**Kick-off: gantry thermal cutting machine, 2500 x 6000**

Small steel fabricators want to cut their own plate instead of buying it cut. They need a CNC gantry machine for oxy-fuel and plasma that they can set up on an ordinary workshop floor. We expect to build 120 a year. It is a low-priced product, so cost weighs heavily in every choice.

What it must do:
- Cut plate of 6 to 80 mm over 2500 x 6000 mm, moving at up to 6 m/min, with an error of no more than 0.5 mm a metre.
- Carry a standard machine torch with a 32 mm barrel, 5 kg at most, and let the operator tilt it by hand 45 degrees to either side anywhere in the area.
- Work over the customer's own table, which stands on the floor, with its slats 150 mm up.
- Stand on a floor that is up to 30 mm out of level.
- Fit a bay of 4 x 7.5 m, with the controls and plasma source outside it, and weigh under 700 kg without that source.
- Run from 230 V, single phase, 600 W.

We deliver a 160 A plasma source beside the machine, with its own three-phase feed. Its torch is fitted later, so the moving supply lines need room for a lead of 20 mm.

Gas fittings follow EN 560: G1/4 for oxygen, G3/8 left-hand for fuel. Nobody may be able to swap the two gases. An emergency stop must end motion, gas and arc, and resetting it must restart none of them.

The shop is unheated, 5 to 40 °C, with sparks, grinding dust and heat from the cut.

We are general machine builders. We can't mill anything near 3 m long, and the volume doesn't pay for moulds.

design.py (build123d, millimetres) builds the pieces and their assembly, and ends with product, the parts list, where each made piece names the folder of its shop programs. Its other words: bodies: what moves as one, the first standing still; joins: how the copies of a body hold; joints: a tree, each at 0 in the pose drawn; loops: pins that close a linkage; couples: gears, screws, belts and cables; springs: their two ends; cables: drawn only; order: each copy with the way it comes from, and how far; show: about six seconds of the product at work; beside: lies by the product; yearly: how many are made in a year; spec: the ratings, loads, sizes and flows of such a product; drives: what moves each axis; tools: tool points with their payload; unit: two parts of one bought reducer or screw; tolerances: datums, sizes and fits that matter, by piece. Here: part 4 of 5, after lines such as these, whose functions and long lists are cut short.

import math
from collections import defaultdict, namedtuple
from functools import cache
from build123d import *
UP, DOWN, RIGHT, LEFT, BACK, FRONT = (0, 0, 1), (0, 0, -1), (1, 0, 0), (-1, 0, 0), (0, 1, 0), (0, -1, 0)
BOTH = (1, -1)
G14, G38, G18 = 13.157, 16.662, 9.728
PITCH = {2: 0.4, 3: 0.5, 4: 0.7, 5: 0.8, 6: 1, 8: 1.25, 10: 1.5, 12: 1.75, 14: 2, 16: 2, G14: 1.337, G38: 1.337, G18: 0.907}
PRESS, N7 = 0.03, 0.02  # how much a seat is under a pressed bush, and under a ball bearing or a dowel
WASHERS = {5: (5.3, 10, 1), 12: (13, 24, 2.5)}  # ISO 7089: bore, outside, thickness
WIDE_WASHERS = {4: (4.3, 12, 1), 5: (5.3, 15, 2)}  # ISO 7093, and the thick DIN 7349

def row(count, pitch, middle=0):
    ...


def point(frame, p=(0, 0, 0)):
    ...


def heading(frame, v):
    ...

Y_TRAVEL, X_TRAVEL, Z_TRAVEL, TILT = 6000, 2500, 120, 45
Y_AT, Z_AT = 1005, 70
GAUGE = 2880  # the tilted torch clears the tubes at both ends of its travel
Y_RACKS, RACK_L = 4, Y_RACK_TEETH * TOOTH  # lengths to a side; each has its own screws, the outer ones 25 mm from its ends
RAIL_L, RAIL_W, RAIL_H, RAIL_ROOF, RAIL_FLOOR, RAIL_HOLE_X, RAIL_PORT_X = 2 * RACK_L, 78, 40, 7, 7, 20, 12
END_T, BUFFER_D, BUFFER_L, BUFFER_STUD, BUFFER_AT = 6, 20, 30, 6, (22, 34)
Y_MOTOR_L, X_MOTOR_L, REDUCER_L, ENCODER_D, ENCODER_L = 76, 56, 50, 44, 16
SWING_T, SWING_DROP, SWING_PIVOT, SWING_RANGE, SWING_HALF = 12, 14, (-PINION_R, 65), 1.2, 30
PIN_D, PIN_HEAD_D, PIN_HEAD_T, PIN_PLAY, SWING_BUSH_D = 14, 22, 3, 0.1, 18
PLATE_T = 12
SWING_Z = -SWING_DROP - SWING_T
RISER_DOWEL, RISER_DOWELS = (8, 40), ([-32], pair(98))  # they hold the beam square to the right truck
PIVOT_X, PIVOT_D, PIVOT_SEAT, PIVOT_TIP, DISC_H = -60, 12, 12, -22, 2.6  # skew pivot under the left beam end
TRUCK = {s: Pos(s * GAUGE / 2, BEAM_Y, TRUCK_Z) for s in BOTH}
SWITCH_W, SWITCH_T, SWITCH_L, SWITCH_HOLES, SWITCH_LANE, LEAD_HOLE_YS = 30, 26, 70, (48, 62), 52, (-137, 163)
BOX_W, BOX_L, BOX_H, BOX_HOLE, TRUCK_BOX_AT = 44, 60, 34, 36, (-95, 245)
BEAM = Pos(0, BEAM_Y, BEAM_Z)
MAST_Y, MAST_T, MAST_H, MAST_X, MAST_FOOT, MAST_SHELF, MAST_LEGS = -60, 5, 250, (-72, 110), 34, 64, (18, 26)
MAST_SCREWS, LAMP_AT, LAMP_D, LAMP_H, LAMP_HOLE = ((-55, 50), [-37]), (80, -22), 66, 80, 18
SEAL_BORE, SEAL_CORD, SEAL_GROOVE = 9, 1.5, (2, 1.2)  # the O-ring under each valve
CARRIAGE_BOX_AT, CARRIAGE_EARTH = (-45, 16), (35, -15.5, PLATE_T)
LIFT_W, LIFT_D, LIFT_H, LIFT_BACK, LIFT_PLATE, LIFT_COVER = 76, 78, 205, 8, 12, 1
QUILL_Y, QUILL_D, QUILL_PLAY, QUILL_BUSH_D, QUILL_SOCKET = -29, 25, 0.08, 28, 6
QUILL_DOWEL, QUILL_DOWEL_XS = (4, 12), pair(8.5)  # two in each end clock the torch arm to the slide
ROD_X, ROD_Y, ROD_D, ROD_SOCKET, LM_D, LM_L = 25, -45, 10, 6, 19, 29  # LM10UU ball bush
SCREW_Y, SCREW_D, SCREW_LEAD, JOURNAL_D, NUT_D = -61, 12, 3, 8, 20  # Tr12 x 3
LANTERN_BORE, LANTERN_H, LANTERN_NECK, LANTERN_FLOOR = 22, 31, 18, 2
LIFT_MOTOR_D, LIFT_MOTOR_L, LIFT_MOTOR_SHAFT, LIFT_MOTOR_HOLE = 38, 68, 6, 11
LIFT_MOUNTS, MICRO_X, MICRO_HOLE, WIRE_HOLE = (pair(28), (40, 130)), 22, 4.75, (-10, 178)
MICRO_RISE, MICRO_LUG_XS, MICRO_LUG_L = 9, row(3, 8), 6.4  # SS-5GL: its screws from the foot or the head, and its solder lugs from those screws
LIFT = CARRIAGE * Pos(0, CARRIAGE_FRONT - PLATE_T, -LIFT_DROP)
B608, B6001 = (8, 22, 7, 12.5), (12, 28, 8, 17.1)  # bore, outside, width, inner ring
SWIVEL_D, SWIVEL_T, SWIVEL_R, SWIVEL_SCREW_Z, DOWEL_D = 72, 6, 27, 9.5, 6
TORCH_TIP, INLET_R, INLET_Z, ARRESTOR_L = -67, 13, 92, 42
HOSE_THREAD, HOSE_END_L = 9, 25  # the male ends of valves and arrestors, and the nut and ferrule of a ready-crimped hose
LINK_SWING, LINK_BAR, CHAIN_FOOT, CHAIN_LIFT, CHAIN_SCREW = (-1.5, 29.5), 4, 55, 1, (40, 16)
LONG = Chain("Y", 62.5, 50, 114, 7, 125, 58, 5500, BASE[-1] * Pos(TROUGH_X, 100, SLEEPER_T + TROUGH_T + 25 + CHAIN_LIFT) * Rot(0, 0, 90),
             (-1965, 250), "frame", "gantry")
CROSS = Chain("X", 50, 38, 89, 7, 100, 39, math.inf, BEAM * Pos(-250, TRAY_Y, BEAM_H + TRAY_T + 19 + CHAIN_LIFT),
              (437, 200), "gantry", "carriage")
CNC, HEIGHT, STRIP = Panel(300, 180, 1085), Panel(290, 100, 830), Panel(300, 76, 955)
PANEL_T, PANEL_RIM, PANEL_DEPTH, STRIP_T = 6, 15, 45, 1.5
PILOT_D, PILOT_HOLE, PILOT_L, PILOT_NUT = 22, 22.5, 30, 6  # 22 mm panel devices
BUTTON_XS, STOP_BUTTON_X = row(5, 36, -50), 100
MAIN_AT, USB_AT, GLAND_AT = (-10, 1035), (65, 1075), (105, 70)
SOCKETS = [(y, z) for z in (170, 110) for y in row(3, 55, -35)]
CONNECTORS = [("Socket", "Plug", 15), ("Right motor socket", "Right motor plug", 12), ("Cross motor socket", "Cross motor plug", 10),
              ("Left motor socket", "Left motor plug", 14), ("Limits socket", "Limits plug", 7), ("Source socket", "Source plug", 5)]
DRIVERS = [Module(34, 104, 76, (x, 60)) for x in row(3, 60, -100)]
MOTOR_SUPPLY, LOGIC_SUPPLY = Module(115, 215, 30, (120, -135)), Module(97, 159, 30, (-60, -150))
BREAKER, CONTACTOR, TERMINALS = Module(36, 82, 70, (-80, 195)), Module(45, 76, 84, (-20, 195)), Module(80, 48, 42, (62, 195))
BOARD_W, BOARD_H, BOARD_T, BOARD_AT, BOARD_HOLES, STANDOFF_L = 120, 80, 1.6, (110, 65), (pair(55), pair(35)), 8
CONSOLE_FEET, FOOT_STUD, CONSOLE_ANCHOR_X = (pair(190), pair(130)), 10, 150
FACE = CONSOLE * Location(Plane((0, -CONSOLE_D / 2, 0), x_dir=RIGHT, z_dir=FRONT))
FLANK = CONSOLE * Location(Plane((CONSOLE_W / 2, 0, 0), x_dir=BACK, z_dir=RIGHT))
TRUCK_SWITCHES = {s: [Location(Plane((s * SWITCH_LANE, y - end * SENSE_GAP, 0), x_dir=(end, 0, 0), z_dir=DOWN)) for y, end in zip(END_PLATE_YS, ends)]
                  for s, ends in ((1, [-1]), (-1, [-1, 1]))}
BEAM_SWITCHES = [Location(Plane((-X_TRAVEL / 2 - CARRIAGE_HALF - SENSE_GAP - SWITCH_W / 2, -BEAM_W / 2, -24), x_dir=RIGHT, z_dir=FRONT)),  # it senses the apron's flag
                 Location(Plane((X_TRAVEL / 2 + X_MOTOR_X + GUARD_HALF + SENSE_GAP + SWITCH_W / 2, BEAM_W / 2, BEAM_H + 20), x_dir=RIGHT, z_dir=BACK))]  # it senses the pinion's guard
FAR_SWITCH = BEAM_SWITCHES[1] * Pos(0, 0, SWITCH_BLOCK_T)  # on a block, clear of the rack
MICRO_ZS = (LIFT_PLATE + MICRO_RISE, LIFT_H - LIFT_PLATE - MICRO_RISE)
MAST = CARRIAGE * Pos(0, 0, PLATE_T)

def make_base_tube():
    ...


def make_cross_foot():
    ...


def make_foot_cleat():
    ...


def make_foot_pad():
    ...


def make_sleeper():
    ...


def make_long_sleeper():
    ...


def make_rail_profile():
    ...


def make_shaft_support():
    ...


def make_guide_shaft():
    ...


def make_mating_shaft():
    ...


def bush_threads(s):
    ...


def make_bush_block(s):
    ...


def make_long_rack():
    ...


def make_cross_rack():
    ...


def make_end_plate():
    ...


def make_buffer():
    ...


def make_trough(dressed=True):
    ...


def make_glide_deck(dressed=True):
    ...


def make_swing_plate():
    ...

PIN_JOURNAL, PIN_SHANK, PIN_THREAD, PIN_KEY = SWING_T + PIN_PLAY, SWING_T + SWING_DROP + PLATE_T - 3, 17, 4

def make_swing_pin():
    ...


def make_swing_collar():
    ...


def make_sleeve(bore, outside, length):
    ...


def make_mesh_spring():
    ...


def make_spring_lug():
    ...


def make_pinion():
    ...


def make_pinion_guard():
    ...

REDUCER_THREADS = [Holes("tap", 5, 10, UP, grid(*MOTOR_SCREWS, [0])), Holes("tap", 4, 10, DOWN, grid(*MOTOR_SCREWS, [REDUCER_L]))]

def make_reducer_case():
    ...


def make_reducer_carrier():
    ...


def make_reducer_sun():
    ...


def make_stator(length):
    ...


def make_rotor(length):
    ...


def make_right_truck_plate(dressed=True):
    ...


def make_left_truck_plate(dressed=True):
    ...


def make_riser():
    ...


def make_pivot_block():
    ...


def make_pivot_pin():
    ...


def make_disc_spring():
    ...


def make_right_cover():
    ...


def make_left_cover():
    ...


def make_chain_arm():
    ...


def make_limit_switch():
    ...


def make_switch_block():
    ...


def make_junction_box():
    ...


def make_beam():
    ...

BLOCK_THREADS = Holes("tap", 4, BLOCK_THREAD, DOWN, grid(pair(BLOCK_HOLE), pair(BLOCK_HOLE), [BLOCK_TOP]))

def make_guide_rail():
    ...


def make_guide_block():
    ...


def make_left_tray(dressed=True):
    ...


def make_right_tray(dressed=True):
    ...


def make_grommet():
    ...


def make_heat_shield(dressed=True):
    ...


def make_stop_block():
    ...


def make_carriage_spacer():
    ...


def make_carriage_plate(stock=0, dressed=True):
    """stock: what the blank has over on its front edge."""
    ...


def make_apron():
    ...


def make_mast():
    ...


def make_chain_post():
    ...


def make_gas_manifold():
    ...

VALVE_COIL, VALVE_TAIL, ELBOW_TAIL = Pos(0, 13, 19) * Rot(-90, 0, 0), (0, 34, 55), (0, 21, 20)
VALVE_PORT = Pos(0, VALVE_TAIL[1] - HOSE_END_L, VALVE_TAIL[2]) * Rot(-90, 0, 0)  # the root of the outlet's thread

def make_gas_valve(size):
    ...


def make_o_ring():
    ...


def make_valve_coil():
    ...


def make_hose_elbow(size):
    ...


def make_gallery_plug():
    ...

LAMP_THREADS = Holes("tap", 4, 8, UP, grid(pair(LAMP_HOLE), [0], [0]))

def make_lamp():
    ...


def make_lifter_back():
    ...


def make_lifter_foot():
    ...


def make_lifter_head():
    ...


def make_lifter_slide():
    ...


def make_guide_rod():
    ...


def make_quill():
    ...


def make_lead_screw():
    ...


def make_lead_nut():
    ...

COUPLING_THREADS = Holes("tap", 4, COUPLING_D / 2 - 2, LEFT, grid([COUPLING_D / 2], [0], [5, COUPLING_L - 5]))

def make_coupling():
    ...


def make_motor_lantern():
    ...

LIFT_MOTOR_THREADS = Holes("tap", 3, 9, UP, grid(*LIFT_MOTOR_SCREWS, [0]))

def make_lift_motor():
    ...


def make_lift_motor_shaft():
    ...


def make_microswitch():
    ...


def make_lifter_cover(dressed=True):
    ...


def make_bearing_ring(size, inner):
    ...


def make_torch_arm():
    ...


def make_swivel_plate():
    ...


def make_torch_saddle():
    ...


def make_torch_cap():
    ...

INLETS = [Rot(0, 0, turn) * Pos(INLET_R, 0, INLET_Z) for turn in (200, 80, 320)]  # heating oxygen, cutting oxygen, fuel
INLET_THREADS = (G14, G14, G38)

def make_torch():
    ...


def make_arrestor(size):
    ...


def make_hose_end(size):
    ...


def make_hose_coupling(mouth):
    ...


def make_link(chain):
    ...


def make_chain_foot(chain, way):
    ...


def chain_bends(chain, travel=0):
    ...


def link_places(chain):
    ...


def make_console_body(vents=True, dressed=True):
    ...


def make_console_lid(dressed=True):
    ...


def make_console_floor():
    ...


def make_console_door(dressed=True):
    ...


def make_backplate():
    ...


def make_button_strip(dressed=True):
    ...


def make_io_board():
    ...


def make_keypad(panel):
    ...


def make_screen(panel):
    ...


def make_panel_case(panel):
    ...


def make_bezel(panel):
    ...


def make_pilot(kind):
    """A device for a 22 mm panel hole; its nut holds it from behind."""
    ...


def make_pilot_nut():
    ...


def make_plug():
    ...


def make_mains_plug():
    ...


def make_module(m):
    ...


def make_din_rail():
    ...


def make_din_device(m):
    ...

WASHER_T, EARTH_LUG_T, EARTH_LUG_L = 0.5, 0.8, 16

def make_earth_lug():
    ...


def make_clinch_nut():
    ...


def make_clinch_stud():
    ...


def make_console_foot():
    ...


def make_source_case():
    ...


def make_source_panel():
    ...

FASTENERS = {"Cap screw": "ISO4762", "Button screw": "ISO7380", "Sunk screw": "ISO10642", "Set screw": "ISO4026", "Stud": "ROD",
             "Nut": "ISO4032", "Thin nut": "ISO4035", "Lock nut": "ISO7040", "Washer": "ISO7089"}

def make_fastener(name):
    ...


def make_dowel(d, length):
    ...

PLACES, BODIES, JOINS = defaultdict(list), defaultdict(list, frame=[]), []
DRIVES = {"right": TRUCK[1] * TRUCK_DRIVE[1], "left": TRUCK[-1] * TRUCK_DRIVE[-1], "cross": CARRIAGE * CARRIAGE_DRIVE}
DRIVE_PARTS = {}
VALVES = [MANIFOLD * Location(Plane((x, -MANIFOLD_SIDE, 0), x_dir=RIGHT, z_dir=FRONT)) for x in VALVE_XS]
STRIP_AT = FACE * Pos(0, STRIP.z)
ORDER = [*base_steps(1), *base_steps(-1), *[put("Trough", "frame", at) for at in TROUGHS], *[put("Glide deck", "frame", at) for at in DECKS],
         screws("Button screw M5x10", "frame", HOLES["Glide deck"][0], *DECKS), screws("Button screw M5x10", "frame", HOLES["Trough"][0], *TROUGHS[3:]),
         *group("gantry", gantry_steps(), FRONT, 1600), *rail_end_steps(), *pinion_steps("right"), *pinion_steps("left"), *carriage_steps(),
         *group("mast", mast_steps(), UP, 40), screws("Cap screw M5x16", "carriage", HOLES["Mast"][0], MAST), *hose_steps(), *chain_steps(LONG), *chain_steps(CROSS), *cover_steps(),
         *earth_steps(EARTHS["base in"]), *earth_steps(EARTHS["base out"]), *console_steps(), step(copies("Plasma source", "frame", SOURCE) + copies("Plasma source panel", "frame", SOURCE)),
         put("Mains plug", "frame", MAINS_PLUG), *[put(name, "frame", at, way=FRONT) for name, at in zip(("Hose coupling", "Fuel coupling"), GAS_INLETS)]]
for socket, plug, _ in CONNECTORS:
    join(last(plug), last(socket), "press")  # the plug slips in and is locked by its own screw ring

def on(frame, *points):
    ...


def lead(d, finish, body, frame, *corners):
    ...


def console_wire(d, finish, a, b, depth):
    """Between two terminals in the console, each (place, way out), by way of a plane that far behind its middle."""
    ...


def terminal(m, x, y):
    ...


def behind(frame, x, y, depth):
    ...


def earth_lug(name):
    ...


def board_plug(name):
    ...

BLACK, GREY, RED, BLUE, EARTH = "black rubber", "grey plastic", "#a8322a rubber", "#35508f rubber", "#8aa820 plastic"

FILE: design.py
def switch_leads():
    front, rear, home = [point(TRUCK[-1].inverse() * TRUCK[s] * at, (0, SWITCH_L, 16)) for s in (-1, 1) for at in TRUCK_SWITCHES[s]]
    near, far = [point(TRUCK[-1].inverse() * BEAM * at, (0, SWITCH_L, 13)) for at in (BEAM_SWITCHES[0], FAR_SWITCH)]
    x, y = TRUCK_BOX_AT
    through_plate = lambda p, hole_y, z: [p, (p[0], hole_y, p[2]), (p[0], hole_y, PLATE_T + z)]
    to_box = lambda across, z: [(x + across, y - BOX_L, PLATE_T + z), (x + across, y - BOX_L / 2, PLATE_T + z)]
    return [lead(3, GREY, "gantry", TRUCK[-1], *corners) for corners in (
        [*through_plate(front, LEAD_HOLE_YS[0], 10), (x - 12, -60, PLATE_T + 10), *to_box(-12, 10)],
        [*through_plate(rear, LEAD_HOLE_YS[1], 22), *to_box(4, 22)],
        [*through_plate(home, LEAD_HOLE_YS[0], 10), (GAUGE + 95, -115, PLATE_T + 10), (GAUGE + 95, 76, 50), (x - 17, 76, 50), *to_box(-17, 16)],
        [near, (near[0], near[1], near[2] + 22), (near[0] - 24, -113, near[2] + 48), (-60, -113, near[2] + 48), (x + 1, -113, PLATE_T + 28), *to_box(1, 28)],
        [far, (far[0], far[1], far[2] - 26), (GAUGE + 40, far[1], far[2] - 26), (GAUGE + 40, 85, 50), (x - 9, 85, 50), (x - 9, 110, PLATE_T + 16), *to_box(-9, 16)])]

def carriage_leads():
    (x, y), lift = CARRIAGE_BOX_AT, MAST.inverse() * LIFT
    motor, hole = point(lift, (0, SCREW_Y + LIFT_MOTOR_D / 2 - 1, LIFT_H + LANTERN_H + 55)), point(lift, (WIRE_HOLE[0], 0, WIRE_HOLE[1]))
    leads = [lead(4, BLACK, "carriage", MAST, motor, (motor[0], -120, motor[2]), (-20, -80, 46), (-20, -25, 46), (x + 15, y - 22, 60), (x + 15, y - 22, BOX_H))]
    # Each microswitch is wired on its outer lugs, common and normally closed; the joints are sleeved, and the wires taped to the lifter's back.
    lugs = [(MICRO_X + lug, at - s * (MICRO_LUG_L - inset)) for at, s in zip(MICRO_ZS, BOTH) for lug, inset in zip(MICRO_LUG_XS[::-2], (0.8, 2.4))]
    for k, ((lug, z), across) in enumerate(zip(lugs, row(4, 1.6))):
        wall, lane = -LIFT_BACK - 0.9, WIRE_HOLE[0] + across
        within = on(lift, (lug, wall, z), (lane, wall, z), (lane, wall, WIRE_HOLE[1]), (lane, 20, WIRE_HOLE[1]))
        leads.append(lead(1.4, (BLACK, RED)[k % 2], "carriage", MAST, *within, (x + across, -80, 42), (x + across, y - 24, 48), (x + across, y - 24, BOX_H)))
    for k, at in enumerate(VALVES):
        top = point(MAST.inverse() * at * VALVE_COIL, (0, 15, 18))
        leads.append(lead(4, BLACK, "carriage", MAST, top, (top[0], top[1] + 16, top[2]), (-80 - 5 * k, -74, top[2] + 5 * k), (-84 - 5 * k, -62, 150), (-84 - 5 * k, y - 10 + 8 * k, 20), (x - BOX_W / 2, y - 10 + 8 * k, 20)))
    lamp = (LAMP_AT[0], LAMP_AT[1] + 10)
    return leads + [lead(4, GREY, "carriage", MAST, (*lamp, MAST_H), (*lamp, MAST_H - 22), (x + 10, y + 20, 190), (x + 10, y + 20, BOX_H))]


def console_wires():
    socket = lambda k: behind(FLANK, *SOCKETS[k], PILOT_L)
    button = lambda x: behind(STRIP_AT, x, 0, PILOT_L - STRIP_T)
    cnc, height = [lambda x, p=p: behind(FACE, x, p.z, PANEL_DEPTH) for p in (CNC, HEIGHT)]
    logic = lambda x: terminal(LOGIC_SUPPLY, x, LOGIC_SUPPLY.h / 2 - 9)
    main = lambda dz: behind(FLANK, MAIN_AT[0], MAIN_AT[1] + dz, PILOT_L)
    wires = [(5, BLACK, behind(FLANK, GLAND_AT[0], GLAND_AT[1], PILOT_L), main(-4), 135), (5, BLACK, main(4), terminal(BREAKER, 0, 32), 60),
             (3, EARTH, behind(FLANK, GLAND_AT[0], GLAND_AT[1] + 3, PILOT_L), earth_lug("mains"), 128), (3, EARTH, earth_lug("backplate"), earth_lug("door"), 20),
             (5, BLACK, terminal(BREAKER, 0, -32), terminal(TERMINALS, -25, -18), 10), (5, BLACK, terminal(TERMINALS, -25, 18), terminal(CONTACTOR, -14, 30), 10),
             (5, BLACK, terminal(CONTACTOR, -14, -30), terminal(MOTOR_SUPPLY, -40, 98), 22), (5, BLACK, terminal(TERMINALS, 0, -18), logic(-30), 30),
             (4, RED, logic(0), board_plug("supply"), 38), (4, RED, logic(15), cnc(-100), 70),
             (4, RED, logic(30), terminal(CONTACTOR, 0, -30), 46), (4, RED, terminal(CONTACTOR, 0, 30), height(-100), 78),
             (4, RED, logic(42), button(BUTTON_XS[1] + 6), 86), (4, RED, button(BUTTON_XS[1]), button(STOP_BUTTON_X), -80), (4, RED, button(STOP_BUTTON_X - 6), button(BUTTON_XS[0]), -60),
             (4, RED, button(BUTTON_XS[0] + 6), cnc(-125), -50), (4, RED, cnc(-115), terminal(CONTACTOR, 14, 30), 20),
             (4, RED, button(BUTTON_XS[0] - 6), terminal(CONTACTOR, 0, 10), 28), (4, GREY, button(STOP_BUTTON_X + 6), cnc(125), -50),
             (4, RED, terminal(CONTACTOR, 14, -30), board_plug("contactor"), 12),
             *[(3, GREY, button(x), cnc(x), -40) for x in BUTTON_XS[2:]], (4, GREY, behind(FLANK, *USB_AT, PILOT_L), cnc(110), 110),
             (6, GREY, cnc(-60), board_plug("controller"), 46), (5, GREY, cnc(-30), height(-30), -70),
             (5, GREY, height(60), socket(0), 94), (6, GREY, board_plug("outputs"), socket(0), 102), (5, GREY, board_plug("limits"), socket(4), 110), (5, GREY, height(90), socket(5), 118)]
    for k, m in enumerate(DRIVERS):
        wires += [(4, RED, terminal(MOTOR_SUPPLY, 10 + 15 * k, 98), terminal(m, 0, -44), 0), (5, GREY, cnc(20 + 25 * k), terminal(m, 0, 44), 54),
                  (6, BLACK, terminal(m, 11, -25), socket(k + 1), 60 + 10 * k)]
    return [console_wire(*wire) for wire in wires]


# ======================================================================================================== Motion
def axis(name, kind, parent, body, at, way, span=None, **more):
    return {"name": name, "type": kind, "on": parent, "moves": body, "at": list(at), "axis": list(way), **({"range": list(span)} if span else {}), **more}


def drive_joints():
    joints = []
    for name, at in DRIVES.items():
        joints += [axis(f"{name} swing", "hinge", DRIVE_PARTS[name]["carrier"], f"{name} swing", point(at, (*SWING_PIVOT, SWING_Z + SWING_T / 2)), UP, (0, SWING_RANGE)),
                   axis(f"{name} pinion", "hinge", f"{name} swing", f"{name} pinion", point(at, (0, 0, -SWING_DROP)), UP),
                   axis(f"{name} rotor", "hinge", f"{name} swing", f"{name} rotor", point(at, (0, 0, REDUCER_L)), UP)]
    return joints


def chain_joints(chain):
    """The first link meets the floor of its trough a third of the way to its stop."""
    name = f"{chain.axis} chain"
    return [axis(f"{name} {k + 1}", "hinge", f"{name} {k}" if k else chain.fixed, f"{name} {k + 1}", point(at), heading(chain.frame, FRONT),
                 [round(end - bend, 2) for end in (LINK_SWING[0] / (1 if k else 3), LINK_SWING[1])], limp=True) for k, (at, bend) in enumerate(zip(link_places(chain), chain_bends(chain)))]


def rolled(chain, travel):
    closing = (chain.links, chain.links - 7, chain.links - 14) if chain is LONG else (chain.links, chain.links - 3, 1)
    return {f"{chain.axis} chain {k + 1}": round(now - drawn, 3) for k, (now, drawn) in enumerate(zip(chain_bends(chain, travel), chain_bends(chain))) if k + 1 not in closing}


def show():
    radius, middle, approach, arcs = 650, (-430, 900), 24, 96
    start = (middle[0] + radius, middle[1])
    go = lambda x, y: {"move": {"X": round(x, 1), "Y": round(y, 1), **rolled(CROSS, round(x, 1)), **rolled(LONG, round(y, 1))}, "seconds": 0.045, "steady": True}
    disc = [(middle[0] + radius * math.cos(a), middle[1] + radius * math.sin(a)) for a in (2 * math.pi * k / arcs for k in range(1, arcs + 1))]
    return [*[go(start[0] * k / approach, start[1] * k / approach) for k in range(1, approach + 1)], {"move": {"Z": 15 - Z_AT}, "seconds": 0.6}, {"light": True, "seconds": 0.3},
            *[go(*p) for p in disc], {"move": {"Z": Z_TRAVEL - Z_AT}, "seconds": 0.6}]


def tapped(*sets):
    """The tapped holes of a bought unit."""
    return [{"male": False, "d": h.size, "pitch": PITCH[h.size], "from": list(p), "to": list(Vector(p) + Vector(h.way) * h.depth)} for h in sets for p in h.points]


def positioned(h, zone):
    """A position tolerance on each hole of a set."""
    return {"features": [{"at": list(Vector(p) + Vector(h.way) * h.depth / 2), "d": h.size, "position": zone} for p in h.points]}


def thread(male, d, pitch, start, end):
    return {"male": male, "d": d, "pitch": pitch, "from": list(start), "to": list(end), **({"left": True} if d == G38 else {})}


def hose_thread(size, at):
    """The male end that takes a hose's nut."""
    return thread(True, size, PITCH[size], point(at), point(at, (0, 0, HOSE_THREAD)))


def stud(d, length):
    return [thread(True, d, PITCH[d], (0, 0, 0), (0, 0, -length))]


def made(name, material, finish, **more):
    return {name: {"folder": name.lower().replace(" ", "_"), "material": material, "finish": finish, **more}}


def bought(name, sold_as, material, finish, grams, **more):
    return {name: {"bought": sold_as, "material": material, "finish": finish, "grams": grams, **more}}


def pilot(name, sold_as, finish, grams=45):
    return bought(name, sold_as, "PA6", finish, grams, threads=[thread(True, PILOT_D, 1, (0, 0, 0), (0, 0, -14))])


S235, DC01, ALU, EXTRUSION, FREE_CUTTING = "mild steel S235", "steel DC01", "aluminium 6061-T6", "aluminium 6063-T6", "free-cutting steel 11SMnPb30"
ORANGE, BLACK_PAINT, ANODISED, ZINC = "#f07818 paint", "#121212 paint", "anodised aluminium", "zinc steel"
SHAFT_SET = f"TBR20 supported shaft, {2 * RAIL_L:.0f} long, in two lengths with a ground spigot joint"
Y_MOTOR, X_MOTOR = "closed-loop stepper motor NEMA 23 x 76 with encoder, 2.0 N m, 3 A", "closed-loop stepper motor NEMA 23 x 56 with encoder, 1.26 N m, 2.8 A"
GAS_VALVE = "flange-mounted solenoid gas valve, cleaned for oxygen, normally shut, 24 V 6 W"

if __name__ == "__main__":
    assembly = Compound(children=[
        *[at * make_base_tube() for at in PLACES["Base tube"]],  # Base tube
        *[at * make_cross_foot() for at in PLACES["Cross foot"]],  # Cross foot
        *[at * make_foot_cleat() for at in PLACES["Foot cleat"]],  # Foot cleat
        *[at * make_foot_pad() for at in PLACES["Foot pad"]],  # Foot pad
        *[at * make_rail_profile() for at in PLACES["Rail profile"]],  # Rail profile
        *[at * make_sleeper() for at in PLACES["Sleeper"]],  # Sleeper
        *[at * make_shaft_support() for at in PLACES["Shaft support"]],  # Shaft support
        *[at * make_guide_shaft() for at in PLACES["Guide shaft"]],  # Guide shaft
        *[at * make_mating_shaft() for at in PLACES["Mating shaft"]],  # Mating shaft
        *[at * make_long_rack() for at in PLACES["Long rack"]],  # Long rack
        *[at * make_long_sleeper() for at in PLACES["Long sleeper"]],  # Long sleeper
        *[at * make_trough() for at in PLACES["Trough"]],  # Trough
        *[at * make_glide_deck() for at in PLACES["Glide deck"]],  # Glide deck
        *[at * make_pivot_block() for at in PLACES["Pivot block"]],  # Pivot block
        *[at * make_sleeve(*B6001[:3]) for at in PLACES["Pivot bearing"]],  # Pivot bearing
        *[at * make_pivot_pin() for at in PLACES["Pivot pin"]],  # Pivot pin
        *[at * make_beam() for at in PLACES["Beam"]],  # Beam
        *[at * make_guide_rail() for at in PLACES["Guide rail"]],  # Guide rail
        *[at * make_left_tray() for at in PLACES["Left tray"]],  # Left tray
        *[at * make_right_tray() for at in PLACES["Right tray"]],  # Right tray
        *[at * make_grommet() for at in PLACES["Grommet"]],  # Grommet
        *[at * make_cross_rack() for at in PLACES["Cross rack"]],  # Cross rack
        *[at * make_heat_shield() for at in PLACES["Heat shield"]],  # Heat shield
        *[at * make_limit_switch() for at in PLACES["Limit switch"]],  # Limit switch
        *[at * make_switch_block() for at in PLACES["Switch block"]],  # Switch block
        *[at * make_riser() for at in PLACES["Riser"]],  # Riser
        *[at * make_dowel(*RISER_DOWEL) for at in PLACES["Riser dowel"]],  # Riser dowel
        *[at * make_right_truck_plate() for at in PLACES["Right truck plate"]],  # Right truck plate
        *[at * make_bush_block(1) for at in PLACES["Long bush block"]],  # Long bush block
        *[at * make_bush_block(-1) for at in PLACES["Bush block"]],  # Bush block
        *[at * make_swing_plate() for at in PLACES["Swing plate"]],  # Swing plate
        *[at * make_sleeve(PIN_D, SWING_BUSH_D, SWING_T) for at in PLACES["Swing bush"]],  # Swing bush
        *[at * make_reducer_case() for at in PLACES["Reducer case"]],  # Reducer case
        *[at * make_reducer_carrier() for at in PLACES["Reducer carrier"]],  # Reducer carrier
        *[at * make_reducer_sun() for at in PLACES["Reducer sun"]],  # Reducer sun
        *[at * make_stator(Y_MOTOR_L) for at in PLACES["Y stator"]],  # Y stator
        *[at * make_rotor(Y_MOTOR_L) for at in PLACES["Y rotor"]],  # Y rotor
        *[at * make_swing_collar() for at in PLACES["Swing collar"]],  # Swing collar
        *[at * make_swing_pin() for at in PLACES["Swing pin"]],  # Swing pin
        *[at * make_spring_lug() for at in PLACES["Spring lug"]],  # Spring lug
        *[at * make_mesh_spring() for at in PLACES["Mesh spring"]],  # Mesh spring
        *[at * make_left_truck_plate() for at in PLACES["Left truck plate"]],  # Left truck plate
        *[at * make_junction_box() for at in PLACES["Junction box"]],  # Junction box
        *[at * make_chain_arm() for at in PLACES["Chain arm"]],  # Chain arm
        *[at * make_disc_spring() for at in PLACES["Disc spring"]],  # Disc spring
        *[at * make_end_plate() for at in PLACES["End plate"]],  # End plate
        *[at * make_buffer() for at in PLACES["Buffer"]],  # Buffer
        *[at * make_pinion() for at in PLACES["Pinion"]],  # Pinion
        *[at * make_pinion_guard() for at in PLACES["Pinion guard"]],  # Pinion guard
        *[at * make_guide_block() for at in PLACES["Guide block"]],  # Guide block
        *[at * make_carriage_plate() for at in PLACES["Carriage plate"]],  # Carriage plate
        *[at * make_stator(X_MOTOR_L) for at in PLACES["X stator"]],  # X stator
        *[at * make_rotor(X_MOTOR_L) for at in PLACES["X rotor"]],  # X rotor
        *[at * make_carriage_spacer() for at in PLACES["Carriage spacer"]],  # Carriage spacer
        *[at * make_stop_block() for at in PLACES["Stop block"]],  # Stop block
        *[at * make_lifter_slide() for at in PLACES["Lifter slide"]],  # Lifter slide
        *[at * make_sleeve(ROD_D + 0.04, LM_D - 0.01, LM_L) for at in PLACES["Ball bush"]],  # Ball bush
        *[at * make_lead_screw() for at in PLACES["Lead screw"]],  # Lead screw
        *[at * make_lead_nut() for at in PLACES["Lead nut"]],  # Lead nut
        *[at * make_quill() for at in PLACES["Quill"]],  # Quill
        *[at * make_dowel(*QUILL_DOWEL) for at in PLACES["Quill dowel"]],  # Quill dowel
        *[at * make_lifter_foot() for at in PLACES["Lifter foot"]],  # Lifter foot
        *[at * make_sleeve(QUILL_D, QUILL_BUSH_D + PRESS, LIFT_PLATE) for at in PLACES["Quill bush"]],  # Quill bush
        *[at * make_bearing_ring(B608, False) for at in PLACES["Bearing outer ring"]],  # Bearing outer ring
        *[at * make_bearing_ring(B608, True) for at in PLACES["Bearing inner ring"]],  # Bearing inner ring
        *[at * make_guide_rod() for at in PLACES["Guide rod"]],  # Guide rod
        *[at * make_lift_motor() for at in PLACES["Lift motor"]],  # Lift motor
        *[at * make_lift_motor_shaft() for at in PLACES["Lift motor shaft"]],  # Lift motor shaft
        *[at * make_coupling() for at in PLACES["Coupling"]],  # Coupling
        *[at * make_motor_lantern() for at in PLACES["Motor lantern"]],  # Motor lantern
        *[at * make_lifter_head() for at in PLACES["Lifter head"]],  # Lifter head
        *[at * make_lifter_back() for at in PLACES["Lifter back"]],  # Lifter back
        *[at * make_microswitch() for at in PLACES["Microswitch"]],  # Microswitch
        *[at * make_apron() for at in PLACES["Apron"]],  # Apron
        *[at * make_lifter_cover() for at in PLACES["Lifter cover"]],  # Lifter cover
        *[at * make_torch_arm() for at in PLACES["Torch arm"]],  # Torch arm
        *[at * make_dowel(DOWEL_D, 28) for at in PLACES["Dowel"]],  # Dowel
        *[at * make_swivel_plate() for at in PLACES["Swivel plate"]],  # Swivel plate
        *[at * make_torch_saddle() for at in PLACES["Torch saddle"]],  # Torch saddle
        *[at * make_torch() for at in PLACES["Torch"]],  # Torch
        *[at * make_torch_cap() for at in PLACES["Torch cap"]],  # Torch cap
        *[at * make_arrestor(G14) for at in PLACES["Oxygen arrestor"]],  # Oxygen arrestor
        *[at * make_arrestor(G38) for at in PLACES["Fuel arrestor"]],  # Fuel arrestor
        *[at * make_chain_post() for at in PLACES["Chain post"]],  # Chain post
        *[at * make_gas_manifold() for at in PLACES["Gas manifold"]],  # Gas manifold
        *[at * make_gallery_plug() for at in PLACES["Gallery plug"]],  # Gallery plug
        *[at * make_o_ring() for at in PLACES["FKM O-ring"]],  # FKM O-ring
        *[at * make_gas_valve(G14) for at in PLACES["Oxygen valve"]],  # Oxygen valve
        *[at * make_gas_valve(G38) for at in PLACES["Fuel valve"]],  # Fuel valve
        *[at * make_valve_coil() for at in PLACES["Valve coil"]],  # Valve coil
        *[at * make_mast() for at in PLACES["Mast"]],  # Mast
        *[at * make_hose_elbow(G14) for at in PLACES["Hose elbow"]],  # Hose elbow
        *[at * make_hose_elbow(G38) for at in PLACES["Fuel elbow"]],  # Fuel elbow
        *[at * make_lamp() for at in PLACES["Lamp"]],  # Lamp
        *[at * make_hose_end(G14) for at in PLACES["Oxygen hose end"]],  # Oxygen hose end
        *[at * make_hose_end(G38) for at in PLACES["Fuel hose end"]],  # Fuel hose end
        *[at * make_chain_foot(LONG, -1) for at in PLACES["Y chain fixed end"]],  # Y chain fixed end
        *[at * make_chain_foot(LONG, 1) for at in PLACES["Y chain moving end"]],  # Y chain moving end
        *[at * make_link(LONG) for at in PLACES["Y chain link"]],  # Y chain link
        *[at * make_chain_foot(CROSS, -1) for at in PLACES["X chain fixed end"]],  # X chain fixed end
        *[at * make_chain_foot(CROSS, 1) for at in PLACES["X chain moving end"]],  # X chain moving end
        *[at * make_link(CROSS) for at in PLACES["X chain link"]],  # X chain link
        *[at * make_right_cover() for at in PLACES["Right cover"]],  # Right cover
        *[at * make_left_cover() for at in PLACES["Left cover"]],  # Left cover
        *[at * make_console_body() for at in PLACES["Console body"]],  # Console body
        *[at * make_console_floor() for at in PLACES["Console floor"]],  # Console floor
        *[at * make_backplate() for at in PLACES["Backplate"]],  # Backplate
        *[at * make_console_lid() for at in PLACES["Console lid"]],  # Console lid
        *[at * make_console_foot() for at in PLACES["Console foot"]],  # Console foot
        *[at * make_sleeve(3, 4.2, STANDOFF_L) for at in PLACES["Standoff"]],  # Standoff
        *[at * make_io_board() for at in PLACES["IO board"]],  # IO board
        *[at * make_module(DRIVERS[0]) for at in PLACES["Stepper driver"]],  # Stepper driver
        *[at * make_module(MOTOR_SUPPLY) for at in PLACES["Motor supply"]],  # Motor supply
        *[at * make_module(LOGIC_SUPPLY) for at in PLACES["Logic supply"]],  # Logic supply
        *[at * make_din_rail() for at in PLACES["DIN rail"]],  # DIN rail
        *[at * make_sleeve(4.3, 8, WASHER_T) for at in PLACES["Earth lock washer"]],  # Earth lock washer
        *[at * make_earth_lug() for at in PLACES["Earth lug"]],  # Earth lug
        *[at * make_clinch_stud() for at in PLACES["Earth stud"]],  # Earth stud
        *[at * make_clinch_nut() for at in PLACES["Clinch nut"]],  # Clinch nut
        *[at * make_din_device(BREAKER) for at in PLACES["Breaker"]],  # Breaker
        *[at * make_din_device(CONTACTOR) for at in PLACES["Contactor"]],  # Contactor
        *[at * make_din_device(TERMINALS) for at in PLACES["Terminal block"]],  # Terminal block
        *[at * make_panel_case(CNC) for at in PLACES["Controller case"]],  # Controller case
        *[at * make_bezel(CNC) for at in PLACES["Controller bezel"]],  # Controller bezel
        *[at * make_screen(CNC) for at in PLACES["Controller screen"]],  # Controller screen
        *[at * make_keypad(CNC) for at in PLACES["Controller keys"]],  # Controller keys
        *[at * make_panel_case(HEIGHT) for at in PLACES["Height control case"]],  # Height control case
        *[at * make_bezel(HEIGHT) for at in PLACES["Height control bezel"]],  # Height control bezel
        *[at * make_screen(HEIGHT) for at in PLACES["Height control screen"]],  # Height control screen
        *[at * make_keypad(HEIGHT) for at in PLACES["Height control keys"]],  # Height control keys
        *[at * make_button_strip() for at in PLACES["Button strip"]],  # Button strip
        *[at * make_pilot("button") for at in PLACES["Reset button"]],  # Reset button
        *[at * make_pilot_nut() for at in PLACES["Panel nut"]],  # Panel nut
        *[at * make_pilot("key") for at in PLACES["Key switch"]],  # Key switch
        *[at * make_pilot("lamp") for at in PLACES["Power lamp"]],  # Power lamp
        *[at * make_pilot("selector") for at in PLACES["Selector"]],  # Selector
        *[at * make_pilot("stop") for at in PLACES["Stop button"]],  # Stop button
        *[at * make_pilot("main") for at in PLACES["Main switch"]],  # Main switch
        *[at * make_pilot("usb") for at in PLACES["USB socket"]],  # USB socket
        *[at * make_pilot("gland") for at in PLACES["Mains gland"]],  # Mains gland
        *[at * make_pilot("socket") for at in PLACES["Socket"]],  # Socket
        *[at * make_pilot("socket") for at in PLACES["Right motor socket"]],  # Right motor socket
        *[at * make_pilot("socket") for at in PLACES["Cross motor socket"]],  # Cross motor socket
        *[at * make_pilot("socket") for at in PLACES["Left motor socket"]],  # Left motor socket
        *[at * make_pilot("socket") for at in PLACES["Limits socket"]],  # Limits socket
        *[at * make_pilot("socket") for at in PLACES["Source socket"]],  # Source socket
        *[at * make_console_door() for at in PLACES["Console door"]],  # Console door
        *[at * make_plug() for at in PLACES["Plug"]],  # Plug
        *[at * make_plug() for at in PLACES["Right motor plug"]],  # Right motor plug
        *[at * make_plug() for at in PLACES["Cross motor plug"]],  # Cross motor plug
        *[at * make_plug() for at in PLACES["Left motor plug"]],  # Left motor plug
        *[at * make_plug() for at in PLACES["Limits plug"]],  # Limits plug
        *[at * make_plug() for at in PLACES["Source plug"]],  # Source plug
        *[at * make_source_case() for at in PLACES["Plasma source"]],  # Plasma source
        *[at * make_source_panel() for at in PLACES["Plasma source panel"]],  # Plasma source panel
        *[at * make_mains_plug() for at in PLACES["Mains plug"]],  # Mains plug
        *[at * make_hose_coupling(10) for at in PLACES["Hose coupling"]],  # Hose coupling
        *[at * make_hose_coupling(12) for at in PLACES["Fuel coupling"]],  # Fuel coupling
        *[at * make_fastener("Button screw M3x6") for at in PLACES["Button screw M3x6"]],  # Button screw M3x6
        *[at * make_fastener("Button screw M4x10") for at in PLACES["Button screw M4x10"]],  # Button screw M4x10
        *[at * make_fastener("Button screw M4x6") for at in PLACES["Button screw M4x6"]],  # Button screw M4x6
        *[at * make_fastener("Button screw M4x8") for at in PLACES["Button screw M4x8"]],  # Button screw M4x8
        *[at * make_fastener("Button screw M5x10") for at in PLACES["Button screw M5x10"]],  # Button screw M5x10
        *[at * make_fastener("Button screw M5x20") for at in PLACES["Button screw M5x20"]],  # Button screw M5x20
        *[at * make_fastener("Cap screw M2x10") for at in PLACES["Cap screw M2x10"]],  # Cap screw M2x10
        *[at * make_fastener("Cap screw M3x50") for at in PLACES["Cap screw M3x50"]],  # Cap screw M3x50
        *[at * make_fastener("Cap screw M3x6") for at in PLACES["Cap screw M3x6"]],  # Cap screw M3x6
        *[at * make_fastener("Cap screw M4x12") for at in PLACES["Cap screw M4x12"]],  # Cap screw M4x12
        *[at * make_fastener("Cap screw M4x16") for at in PLACES["Cap screw M4x16"]],  # Cap screw M4x16
        *[at * make_fastener("Cap screw M4x20") for at in PLACES["Cap screw M4x20"]],  # Cap screw M4x20
        *[at * make_fastener("Cap screw M4x25") for at in PLACES["Cap screw M4x25"]],  # Cap screw M4x25
        *[at * make_fastener("Cap screw M4x30") for at in PLACES["Cap screw M4x30"]],  # Cap screw M4x30
        *[at * make_fastener("Cap screw M4x35") for at in PLACES["Cap screw M4x35"]],  # Cap screw M4x35
        *[at * make_fastener("Cap screw M4x40") for at in PLACES["Cap screw M4x40"]],  # Cap screw M4x40
        *[at * make_fastener("Cap screw M5x12") for at in PLACES["Cap screw M5x12"]],  # Cap screw M5x12
        *[at * make_fastener("Cap screw M5x16") for at in PLACES["Cap screw M5x16"]],  # Cap screw M5x16
        *[at * make_fastener("Cap screw M5x20") for at in PLACES["Cap screw M5x20"]],  # Cap screw M5x20
        *[at * make_fastener("Cap screw M5x25") for at in PLACES["Cap screw M5x25"]],  # Cap screw M5x25
        *[at * make_fastener("Cap screw M5x60") for at in PLACES["Cap screw M5x60"]],  # Cap screw M5x60
        *[at * make_fastener("Cap screw M6x16") for at in PLACES["Cap screw M6x16"]],  # Cap screw M6x16
        *[at * make_fastener("Cap screw M6x20") for at in PLACES["Cap screw M6x20"]],  # Cap screw M6x20
        *[at * make_fastener("Cap screw M6x45") for at in PLACES["Cap screw M6x45"]],  # Cap screw M6x45
        *[at * make_fastener("Cap screw M8x35") for at in PLACES["Cap screw M8x35"]],  # Cap screw M8x35
        *[at * make_fastener("Lock nut M10") for at in PLACES["Lock nut M10"]],  # Lock nut M10
        *[at * make_fastener("Lock nut M12") for at in PLACES["Lock nut M12"]],  # Lock nut M12
        *[at * make_fastener("Nut M16") for at in PLACES["Nut M16"]],  # Nut M16
        *[at * make_fastener("Nut M4") for at in PLACES["Nut M4"]],  # Nut M4
        *[at * make_fastener("Set screw M14x20") for at in PLACES["Set screw M14x20"]],  # Set screw M14x20
        *[at * make_fastener("Set screw M4x5") for at in PLACES["Set screw M4x5"]],  # Set screw M4x5
        *[at * make_fastener("Set screw M4x6") for at in PLACES["Set screw M4x6"]],  # Set screw M4x6
        *[at * make_fastener("Set screw M6x20") for at in PLACES["Set screw M6x20"]],  # Set screw M6x20
        *[at * make_fastener("Stud M16x130") for at in PLACES["Stud M16x130"]],  # Stud M16x130
        *[at * make_fastener("Sunk screw M4x10") for at in PLACES["Sunk screw M4x10"]],  # Sunk screw M4x10
        *[at * make_fastener("Sunk screw M4x12") for at in PLACES["Sunk screw M4x12"]],  # Sunk screw M4x12
        *[at * make_fastener("Sunk screw M4x16") for at in PLACES["Sunk screw M4x16"]],  # Sunk screw M4x16
        *[at * make_fastener("Sunk screw M5x20") for at in PLACES["Sunk screw M5x20"]],  # Sunk screw M5x20
        *[at * make_fastener("Sunk screw M6x30") for at in PLACES["Sunk screw M6x30"]],  # Sunk screw M6x30
        *[at * make_fastener("Thin nut M14") for at in PLACES["Thin nut M14"]],  # Thin nut M14
        *[at * make_fastener("Thin nut M6") for at in PLACES["Thin nut M6"]],  # Thin nut M6
        *[at * make_sleeve(*WASHERS[12]) for at in PLACES["Washer M12"]],  # Washer M12
        *[at * make_sleeve(*WASHERS[5]) for at in PLACES["Washer M5"]],  # Washer M5
        *[at * make_sleeve(*WIDE_WASHERS[4]) for at in PLACES["Wide washer M4"]],  # Wide washer M4
        *[at * make_sleeve(*WIDE_WASHERS[5]) for at in PLACES["Wide washer M5"]],  # Wide washer M5
    ])

product = {
    "name": "Gantry thermal cutting machine 2500 x 6000",
    "yearly": 120,
    "pieces": {
        **made("Base tube", S235, ORANGE), **made("Cross foot", S235, ORANGE), **made("Foot cleat", S235, ORANGE), **made("Foot pad", S235, ORANGE),
        **made("Sleeper", S235, "blackened steel"), **made("Long sleeper", S235, "blackened steel"), **made("Rail profile", EXTRUSION, "aluminium"),
        **made("End plate", S235, ZINC), **made("Trough", DC01, BLACK_PAINT), **made("Glide deck", DC01, BLACK_PAINT),
        **made("Right truck plate", ALU, ANODISED), **made("Left truck plate", ALU, ANODISED), **made("Riser", ALU, ANODISED), **made("Pivot block", ALU, ANODISED),
        **made("Pivot pin", FREE_CUTTING, "blackened steel", threads=stud(12, -PIVOT_TIP)),
        **made("Right cover", DC01, ORANGE), **made("Left cover", DC01, ORANGE), **made("Chain arm", S235, BLACK_PAINT),
        **made("Swing plate", ALU, ANODISED), **made("Swing collar", FREE_CUTTING, "blackened steel"), **made("Spring lug", ALU, ANODISED),
        **made("Swing pin", FREE_CUTTING, "blackened steel", threads=[thread(True, 10, PITCH[10], (0, 0, PIN_SHANK + 2), (0, 0, PIN_SHANK + PIN_THREAD))]),
        **made("Mesh spring", "spring steel", "blackened steel"), **made("Pinion", "steel C45", "blackened steel"), **made("Pinion guard", DC01, BLACK_PAINT),
        **made("Beam", EXTRUSION, ANODISED), **made("Left tray", DC01, BLACK_PAINT), **made("Right tray", DC01, BLACK_PAINT),
        **made("Heat shield", DC01, BLACK_PAINT), **made("Stop block", ALU, ANODISED), **made("Switch block", ALU, ANODISED),
        **made("Carriage plate", ALU, ANODISED), **made("Carriage spacer", ALU, ANODISED), **made("Apron", ALU, ANODISED),
        **made("Mast", S235, "#3a3838 paint"), **made("Chain post", S235, "#9a968a paint"), **made("Gas manifold", "brass C360", "brass"),
        **made("Lifter back", ALU, "black anodised aluminium"), **made("Lifter foot", ALU, ANODISED), **made("Lifter head", ALU, ANODISED), **made("Lifter slide", ALU, ANODISED),
        **made("Guide rod", "hardened shaft steel", "steel"), **made("Quill", ALU, "black anodised aluminium"),
        **made("Motor lantern", ALU, ANODISED), **made("Lifter cover", DC01, BLACK_PAINT),
        **made("Torch arm", ALU, ANODISED), **made("Swivel plate", ALU, ANODISED), **made("Torch saddle", ALU, ANODISED), **made("Torch cap", ALU, ANODISED),
        **made("Console body", DC01, BLACK_PAINT), **made("Console lid", DC01, BLACK_PAINT), **made("Console floor", S235, BLACK_PAINT), **made("Console door", DC01, BLACK_PAINT),
        **made("Backplate", DC01, BLACK_PAINT), **made("Button strip", "stainless steel 304", "stainless steel"), **made("IO board", "FR4", "green"),
        **bought("Shaft support", SHAFT_SET, "aluminium", "aluminium", 4300),
        **bought("Guide shaft", SHAFT_SET, "hardened shaft steel", "chrome", 8500), **bought("Mating shaft", SHAFT_SET, "hardened shaft steel", "chrome", 7500),
        **bought("Bush block", "TBR20UU open ball bush block with seals", "aluminium", "aluminium", 200, threads=tapped(bush_threads(-1))),
        **bought("Long bush block", "TBR20LUU long open ball bush block with seals", "aluminium", "aluminium", 400, threads=tapped(bush_threads(1))),
        **bought("Long rack", f"rack module 1.5, 15 x 15, four lengths of {RACK_L:.0f} butted", "steel C45", "blackened steel", 10240),
        **bought("Cross rack", "rack module 1.5, 15 x 15 x 2545", "steel C45", "blackened steel", 4020),
        **bought("Guide rail", "HGR15 profile rail, 2680 long, with hole caps", "steel", "steel", 3900),
        **bought("Guide block", "HGH15CA ball block with wipers", "steel", "steel", 180, threads=tapped(BLOCK_THREADS)),
        **bought("Buffer", "polyurethane buffer 20 x 30, 90 Shore A, with M6 stud", "TPU", BLACK, 16, threads=stud(6, BUFFER_STUD)),
        **bought("Console foot", "rubber foot 36 x 15 with M6 stud", "rubber", BLACK, 22, threads=stud(6, FOOT_STUD)),
        **bought("Grommet", "rubber grommet for a 40 mm hole", "rubber", BLACK, 3),
        **bought("Swing bush", "sintered bronze bush 14 x 18 x 12", "phosphor bronze", "bronze", 9),
        **bought("Quill bush", "wrapped plain bush 25 x 28 x 12", "phosphor bronze", "bronze", 12),
        **bought("Disc spring", "DIN 2093 disc springs 25 x 12.2 x 0.9, a pair", "spring steel", "blackened steel", 6),
        **bought("Reducer case", "planetary reducer 57 mm, 5:1, 12 mm keyed shaft", "aluminium", "aluminium", 450, threads=tapped(*REDUCER_THREADS)),
        **bought("Reducer carrier", "planetary reducer 57 mm, 5:1, 12 mm keyed shaft", "steel", "steel", 150),
        **bought("Reducer sun", "planetary reducer 57 mm, 5:1, 12 mm keyed shaft", "steel", "steel", 50),
        **bought("Y stator", Y_MOTOR, "steel", "#2c3034 paint", 830), **bought("Y rotor", Y_MOTOR, "steel", "steel", 350),
        **bought("X stator", X_MOTOR, "steel", "#3a4248 paint", 580), **bought("X rotor", X_MOTOR, "steel", "steel", 220),
        **bought("Coupling", "flexible beam coupling 19 x 25, bores 6 and 8", "aluminium", "aluminium", 15, threads=tapped(COUPLING_THREADS)),
        **bought("Lift motor", "DC gear motor 38 mm, 24 V 20 W, 500 rpm", "steel", BLACK_PAINT, 300, threads=tapped(LIFT_MOTOR_THREADS)),
        **bought("Lift motor shaft", "DC gear motor 38 mm, 24 V 20 W, 500 rpm", "steel", "steel", 14),
        **bought("Lead screw", "lead screw Tr12 x 3 with machined ends and bronze nut, spot-faced for a set screw", "steel C45", "steel", 165),
        **bought("Lead nut", "lead screw Tr12 x 3 with machined ends and bronze nut, spot-faced for a set screw", "phosphor bronze", "bronze", 70),
        **bought("Ball bush", "LM10UU linear ball bush", "steel", "steel", 30),
        **bought("Microswitch", "lever microswitch SS-5GL, 5 A", "PBT-GF30", "black plastic", 2),
        **bought("Limit switch", "inductive limit switch 24 V, NPN normally closed, flush mounting, 8 mm range on all metals, head turns to any side", "PBT-GF30", "#c9c070 plastic", 80),
        **bought("Junction box", "junction box IP65 with terminals and glands", "ABS", "black plastic", 70),
        **bought("Torch", "oxy-fuel machine torch, 32 mm barrel, with nozzle for 6 to 80 mm", "brass", "brass", 1100,
                 threads=[thread(True, d, PITCH[d], point(at), point(at, (0, 0, 9))) for at, d in zip(INLETS, INLET_THREADS)]),
        **bought("Oxygen arrestor", "flashback arrestor for oxygen, G1/4 at both ends", "brass", "brass", 95,
                 threads=[thread(False, G14, PITCH[G14], (0, 0, 0), (0, 0, 10)), hose_thread(G14, Pos(0, 0, ARRESTOR_L))]),
        **bought("Fuel arrestor", "flashback arrestor for fuel gas, G3/8 left-hand at both ends", "brass", "#b82018 paint", 100,
                 threads=[thread(False, G38, PITCH[G38], (0, 0, 0), (0, 0, 10)), hose_thread(G38, Pos(0, 0, ARRESTOR_L))]),
        **bought("Oxygen hose end", "nut G1/4 with nipple, crimped on an oxygen torch hose of 6 mm bore", "brass", "brass", 28,
                 threads=[thread(False, G14, PITCH[G14], (0, 0, 0), (0, 0, HOSE_THREAD))]),
        **bought("Fuel hose end", "nut G3/8 left-hand with nipple, crimped on a fuel torch hose of 6 mm bore", "brass", "brass", 29,
                 threads=[thread(False, G38, PITCH[G38], (0, 0, 0), (0, 0, HOSE_THREAD))]),

        **bought("Oxygen valve", f"{GAS_VALVE}, outlet G1/4, flange screws 40.3 apart", "brass", "brass", 240, threads=[hose_thread(G14, VALVE_PORT)]),
        **bought("Fuel valve", f"{GAS_VALVE}, outlet G3/8 left-hand, flange screws 37 apart", "brass", "brass", 240, threads=[hose_thread(G38, VALVE_PORT)]),
        **bought("Valve coil", "coil that comes with each gas valve, 24 V 6 W", "PA6", "black plastic", 90),
        **bought("Hose elbow", "adjustable elbow G1/4 with captive seal, crimped on the oxygen supply hose of 6 mm bore", "brass", "brass", 50, threads=stud(G14, 9)),
        **bought("Fuel elbow", "adjustable elbow G3/8 left-hand with captive seal, crimped on the fuel supply hose of 6 mm bore", "brass", "brass", 60, threads=stud(G38, 9)),
        **bought("Gallery plug", "taper plug DIN 906 R1/8, coated with thread seal for oxygen", "brass", "brass", 4, threads=stud(G18, 8)),
        **bought("Hose coupling", "self-closing quick coupling ISO 7289 type O, crimped on the oxygen supply hose of 6 mm bore", "brass", "brass", 100),
        **bought("Fuel coupling", "self-closing quick coupling ISO 7289 type F, crimped on the fuel supply hose of 6 mm bore", "brass", "brass", 100),
        **bought("Lamp", "LED warning lamp 24 V 3 W", "PC", "#d02818 plastic", 150, threads=tapped(LAMP_THREADS)),
        **{k: v for chain, size, grams in ((LONG, "42 x 100, R125", 100), (CROSS, "30 x 75, R100", 52)) for part in ("link", "fixed end", "moving end")
           for k, v in bought(f"{chain.axis} chain {part}", f"drag chain {part}, {size}", "PA6-GF30", "black plastic", grams).items()},
        **{k: v for name, sold_as, grams in (("Controller", "CNC cutting controller with 7 inch screen, PNP outputs, inputs for NPN, stop input and idle relay, 24 V 25 W", 1500), ("Height control", "torch height controller with motor bridge, 24 V 45 W", 700))
           for part, finish, share in (("case", "#26282a plastic", 1), ("bezel", "#9c9a94 paint" if name == "Controller" else BLACK_PAINT, 0.08), ("screen", "#3c4644 plastic", 0.03), ("keys", "#c4c4c0 plastic", 0.04))
           for k, v in bought(f"{name} {part}", sold_as, "ABS", finish, grams * share).items()},
        **pilot("Stop button", "emergency stop button 22 mm, two NC contacts", "#e03820 plastic", 70), **pilot("Reset button", "push button 22 mm", "#8c1c14 plastic"),
        **pilot("Key switch", "key switch 22 mm", "chrome"), **pilot("Power lamp", "pilot lamp 22 mm, 24 V", "#d8d080 plastic", 25), **pilot("Selector", "selector switch 22 mm", "black plastic"),
        **pilot("Main switch", "main switch 230 V 16 A, two poles", "black plastic", 130), **pilot("USB socket", "USB panel socket with cap", "white plastic", 25),
        **pilot("Mains gland", "cable gland 22 mm with strain relief", "black plastic", 20),
        **{k: v for socket, plug, poles in CONNECTORS
           for k, v in {**pilot(socket, f"keyed round socket 22 mm, {poles} poles, 5 A", "chrome", 25), **bought(plug, f"keyed round plug, {poles} poles, 5 A", "zinc", "chrome", 35)}.items()},
        **bought("Panel nut", "panel nut M22 x 1", "brass", "chrome", 12, threads=[thread(False, PILOT_D, 1, (0, 0, 0), (0, 0, PILOT_NUT))]),
        **bought("Mains plug", "mains plug CEE 7/7, 230 V 16 A", "PVC", "black plastic", 50),
        **bought("Stepper driver", "closed-loop stepper driver 50 V 4.2 A with alarm output", "aluminium", BLACK_PAINT, 300),
        **bought("Motor supply", "power supply 230 V to 48 V, 350 W", "aluminium", "aluminium", 760), **bought("Logic supply", "power supply 230 V to 24 V, 150 W", "aluminium", "aluminium", 480),
        **bought("DIN rail", "top-hat rail 35 x 7.5", "steel", ZINC, 90), **bought("Breaker", "earth-leakage breaker with overcurrent trip, 230 V 6 A", "PA6", "white plastic", 200),
        **bought("Contactor", "contactor 9 A, four poles and a holding contact, 24 V coil", "PA6", "grey plastic", 330), **bought("Terminal block", "rail terminals 2.5 mm2", "PA6", "grey plastic", 120),
        **bought("Earth lock washer", "toothed lock washer DIN 6798 for M4", "spring steel", ZINC, 0.15), **bought("Earth lug", "crimp ring lug for M4, 1.5 to 4 mm2", "copper", "tin", 1.2),
        **bought("Plasma source", "plasma cutting source 160 A, three-phase", "steel", ORANGE, 53000), **bought("Plasma source panel", "plasma cutting source 160 A, three-phase", "ABS", "#161616 plastic", 2000),
        "Pivot bearing": {"bought": "BEARING 6001"}, "Bearing outer ring": {"bought": "BEARING 608"}, "Bearing inner ring": {"bought": "BEARING 608"},
        **bought("Wide washer M4", "wide washer ISO 7093 for M4", "steel", ZINC, 0.8), **bought("Wide washer M5", "thick washer DIN 7349 for M5", "steel", ZINC, 2.4),
        "Riser dowel": {"bought": "ISO2338 {}x{}".format(*RISER_DOWEL)}, "Quill dowel": {"bought": "ISO2338 {}x{}".format(*QUILL_DOWEL)}, "FKM O-ring": {"bought": f"ORING {SEAL_BORE}x{SEAL_CORD}"},
        "Dowel": {"bought": f"ISO2338 {DOWEL_D}x28"}, "Standoff": {"bought": f"STANDOFF M3x{STANDOFF_L}"}, "Clinch nut": {"bought": "CLINCH M4"}, "Earth stud": {"bought": "STUD M4x10"},
        **{name: {"bought": f"{FASTENERS[kind]} M{size}", **({"finish": "blackened steel"} if kind == "Cap screw" else {})}
           for name in PLACES for kind, _, size in [name.rpartition(" M")] if kind in FASTENERS}},
    "bodies": dict(BODIES),
    "joins": JOINS,
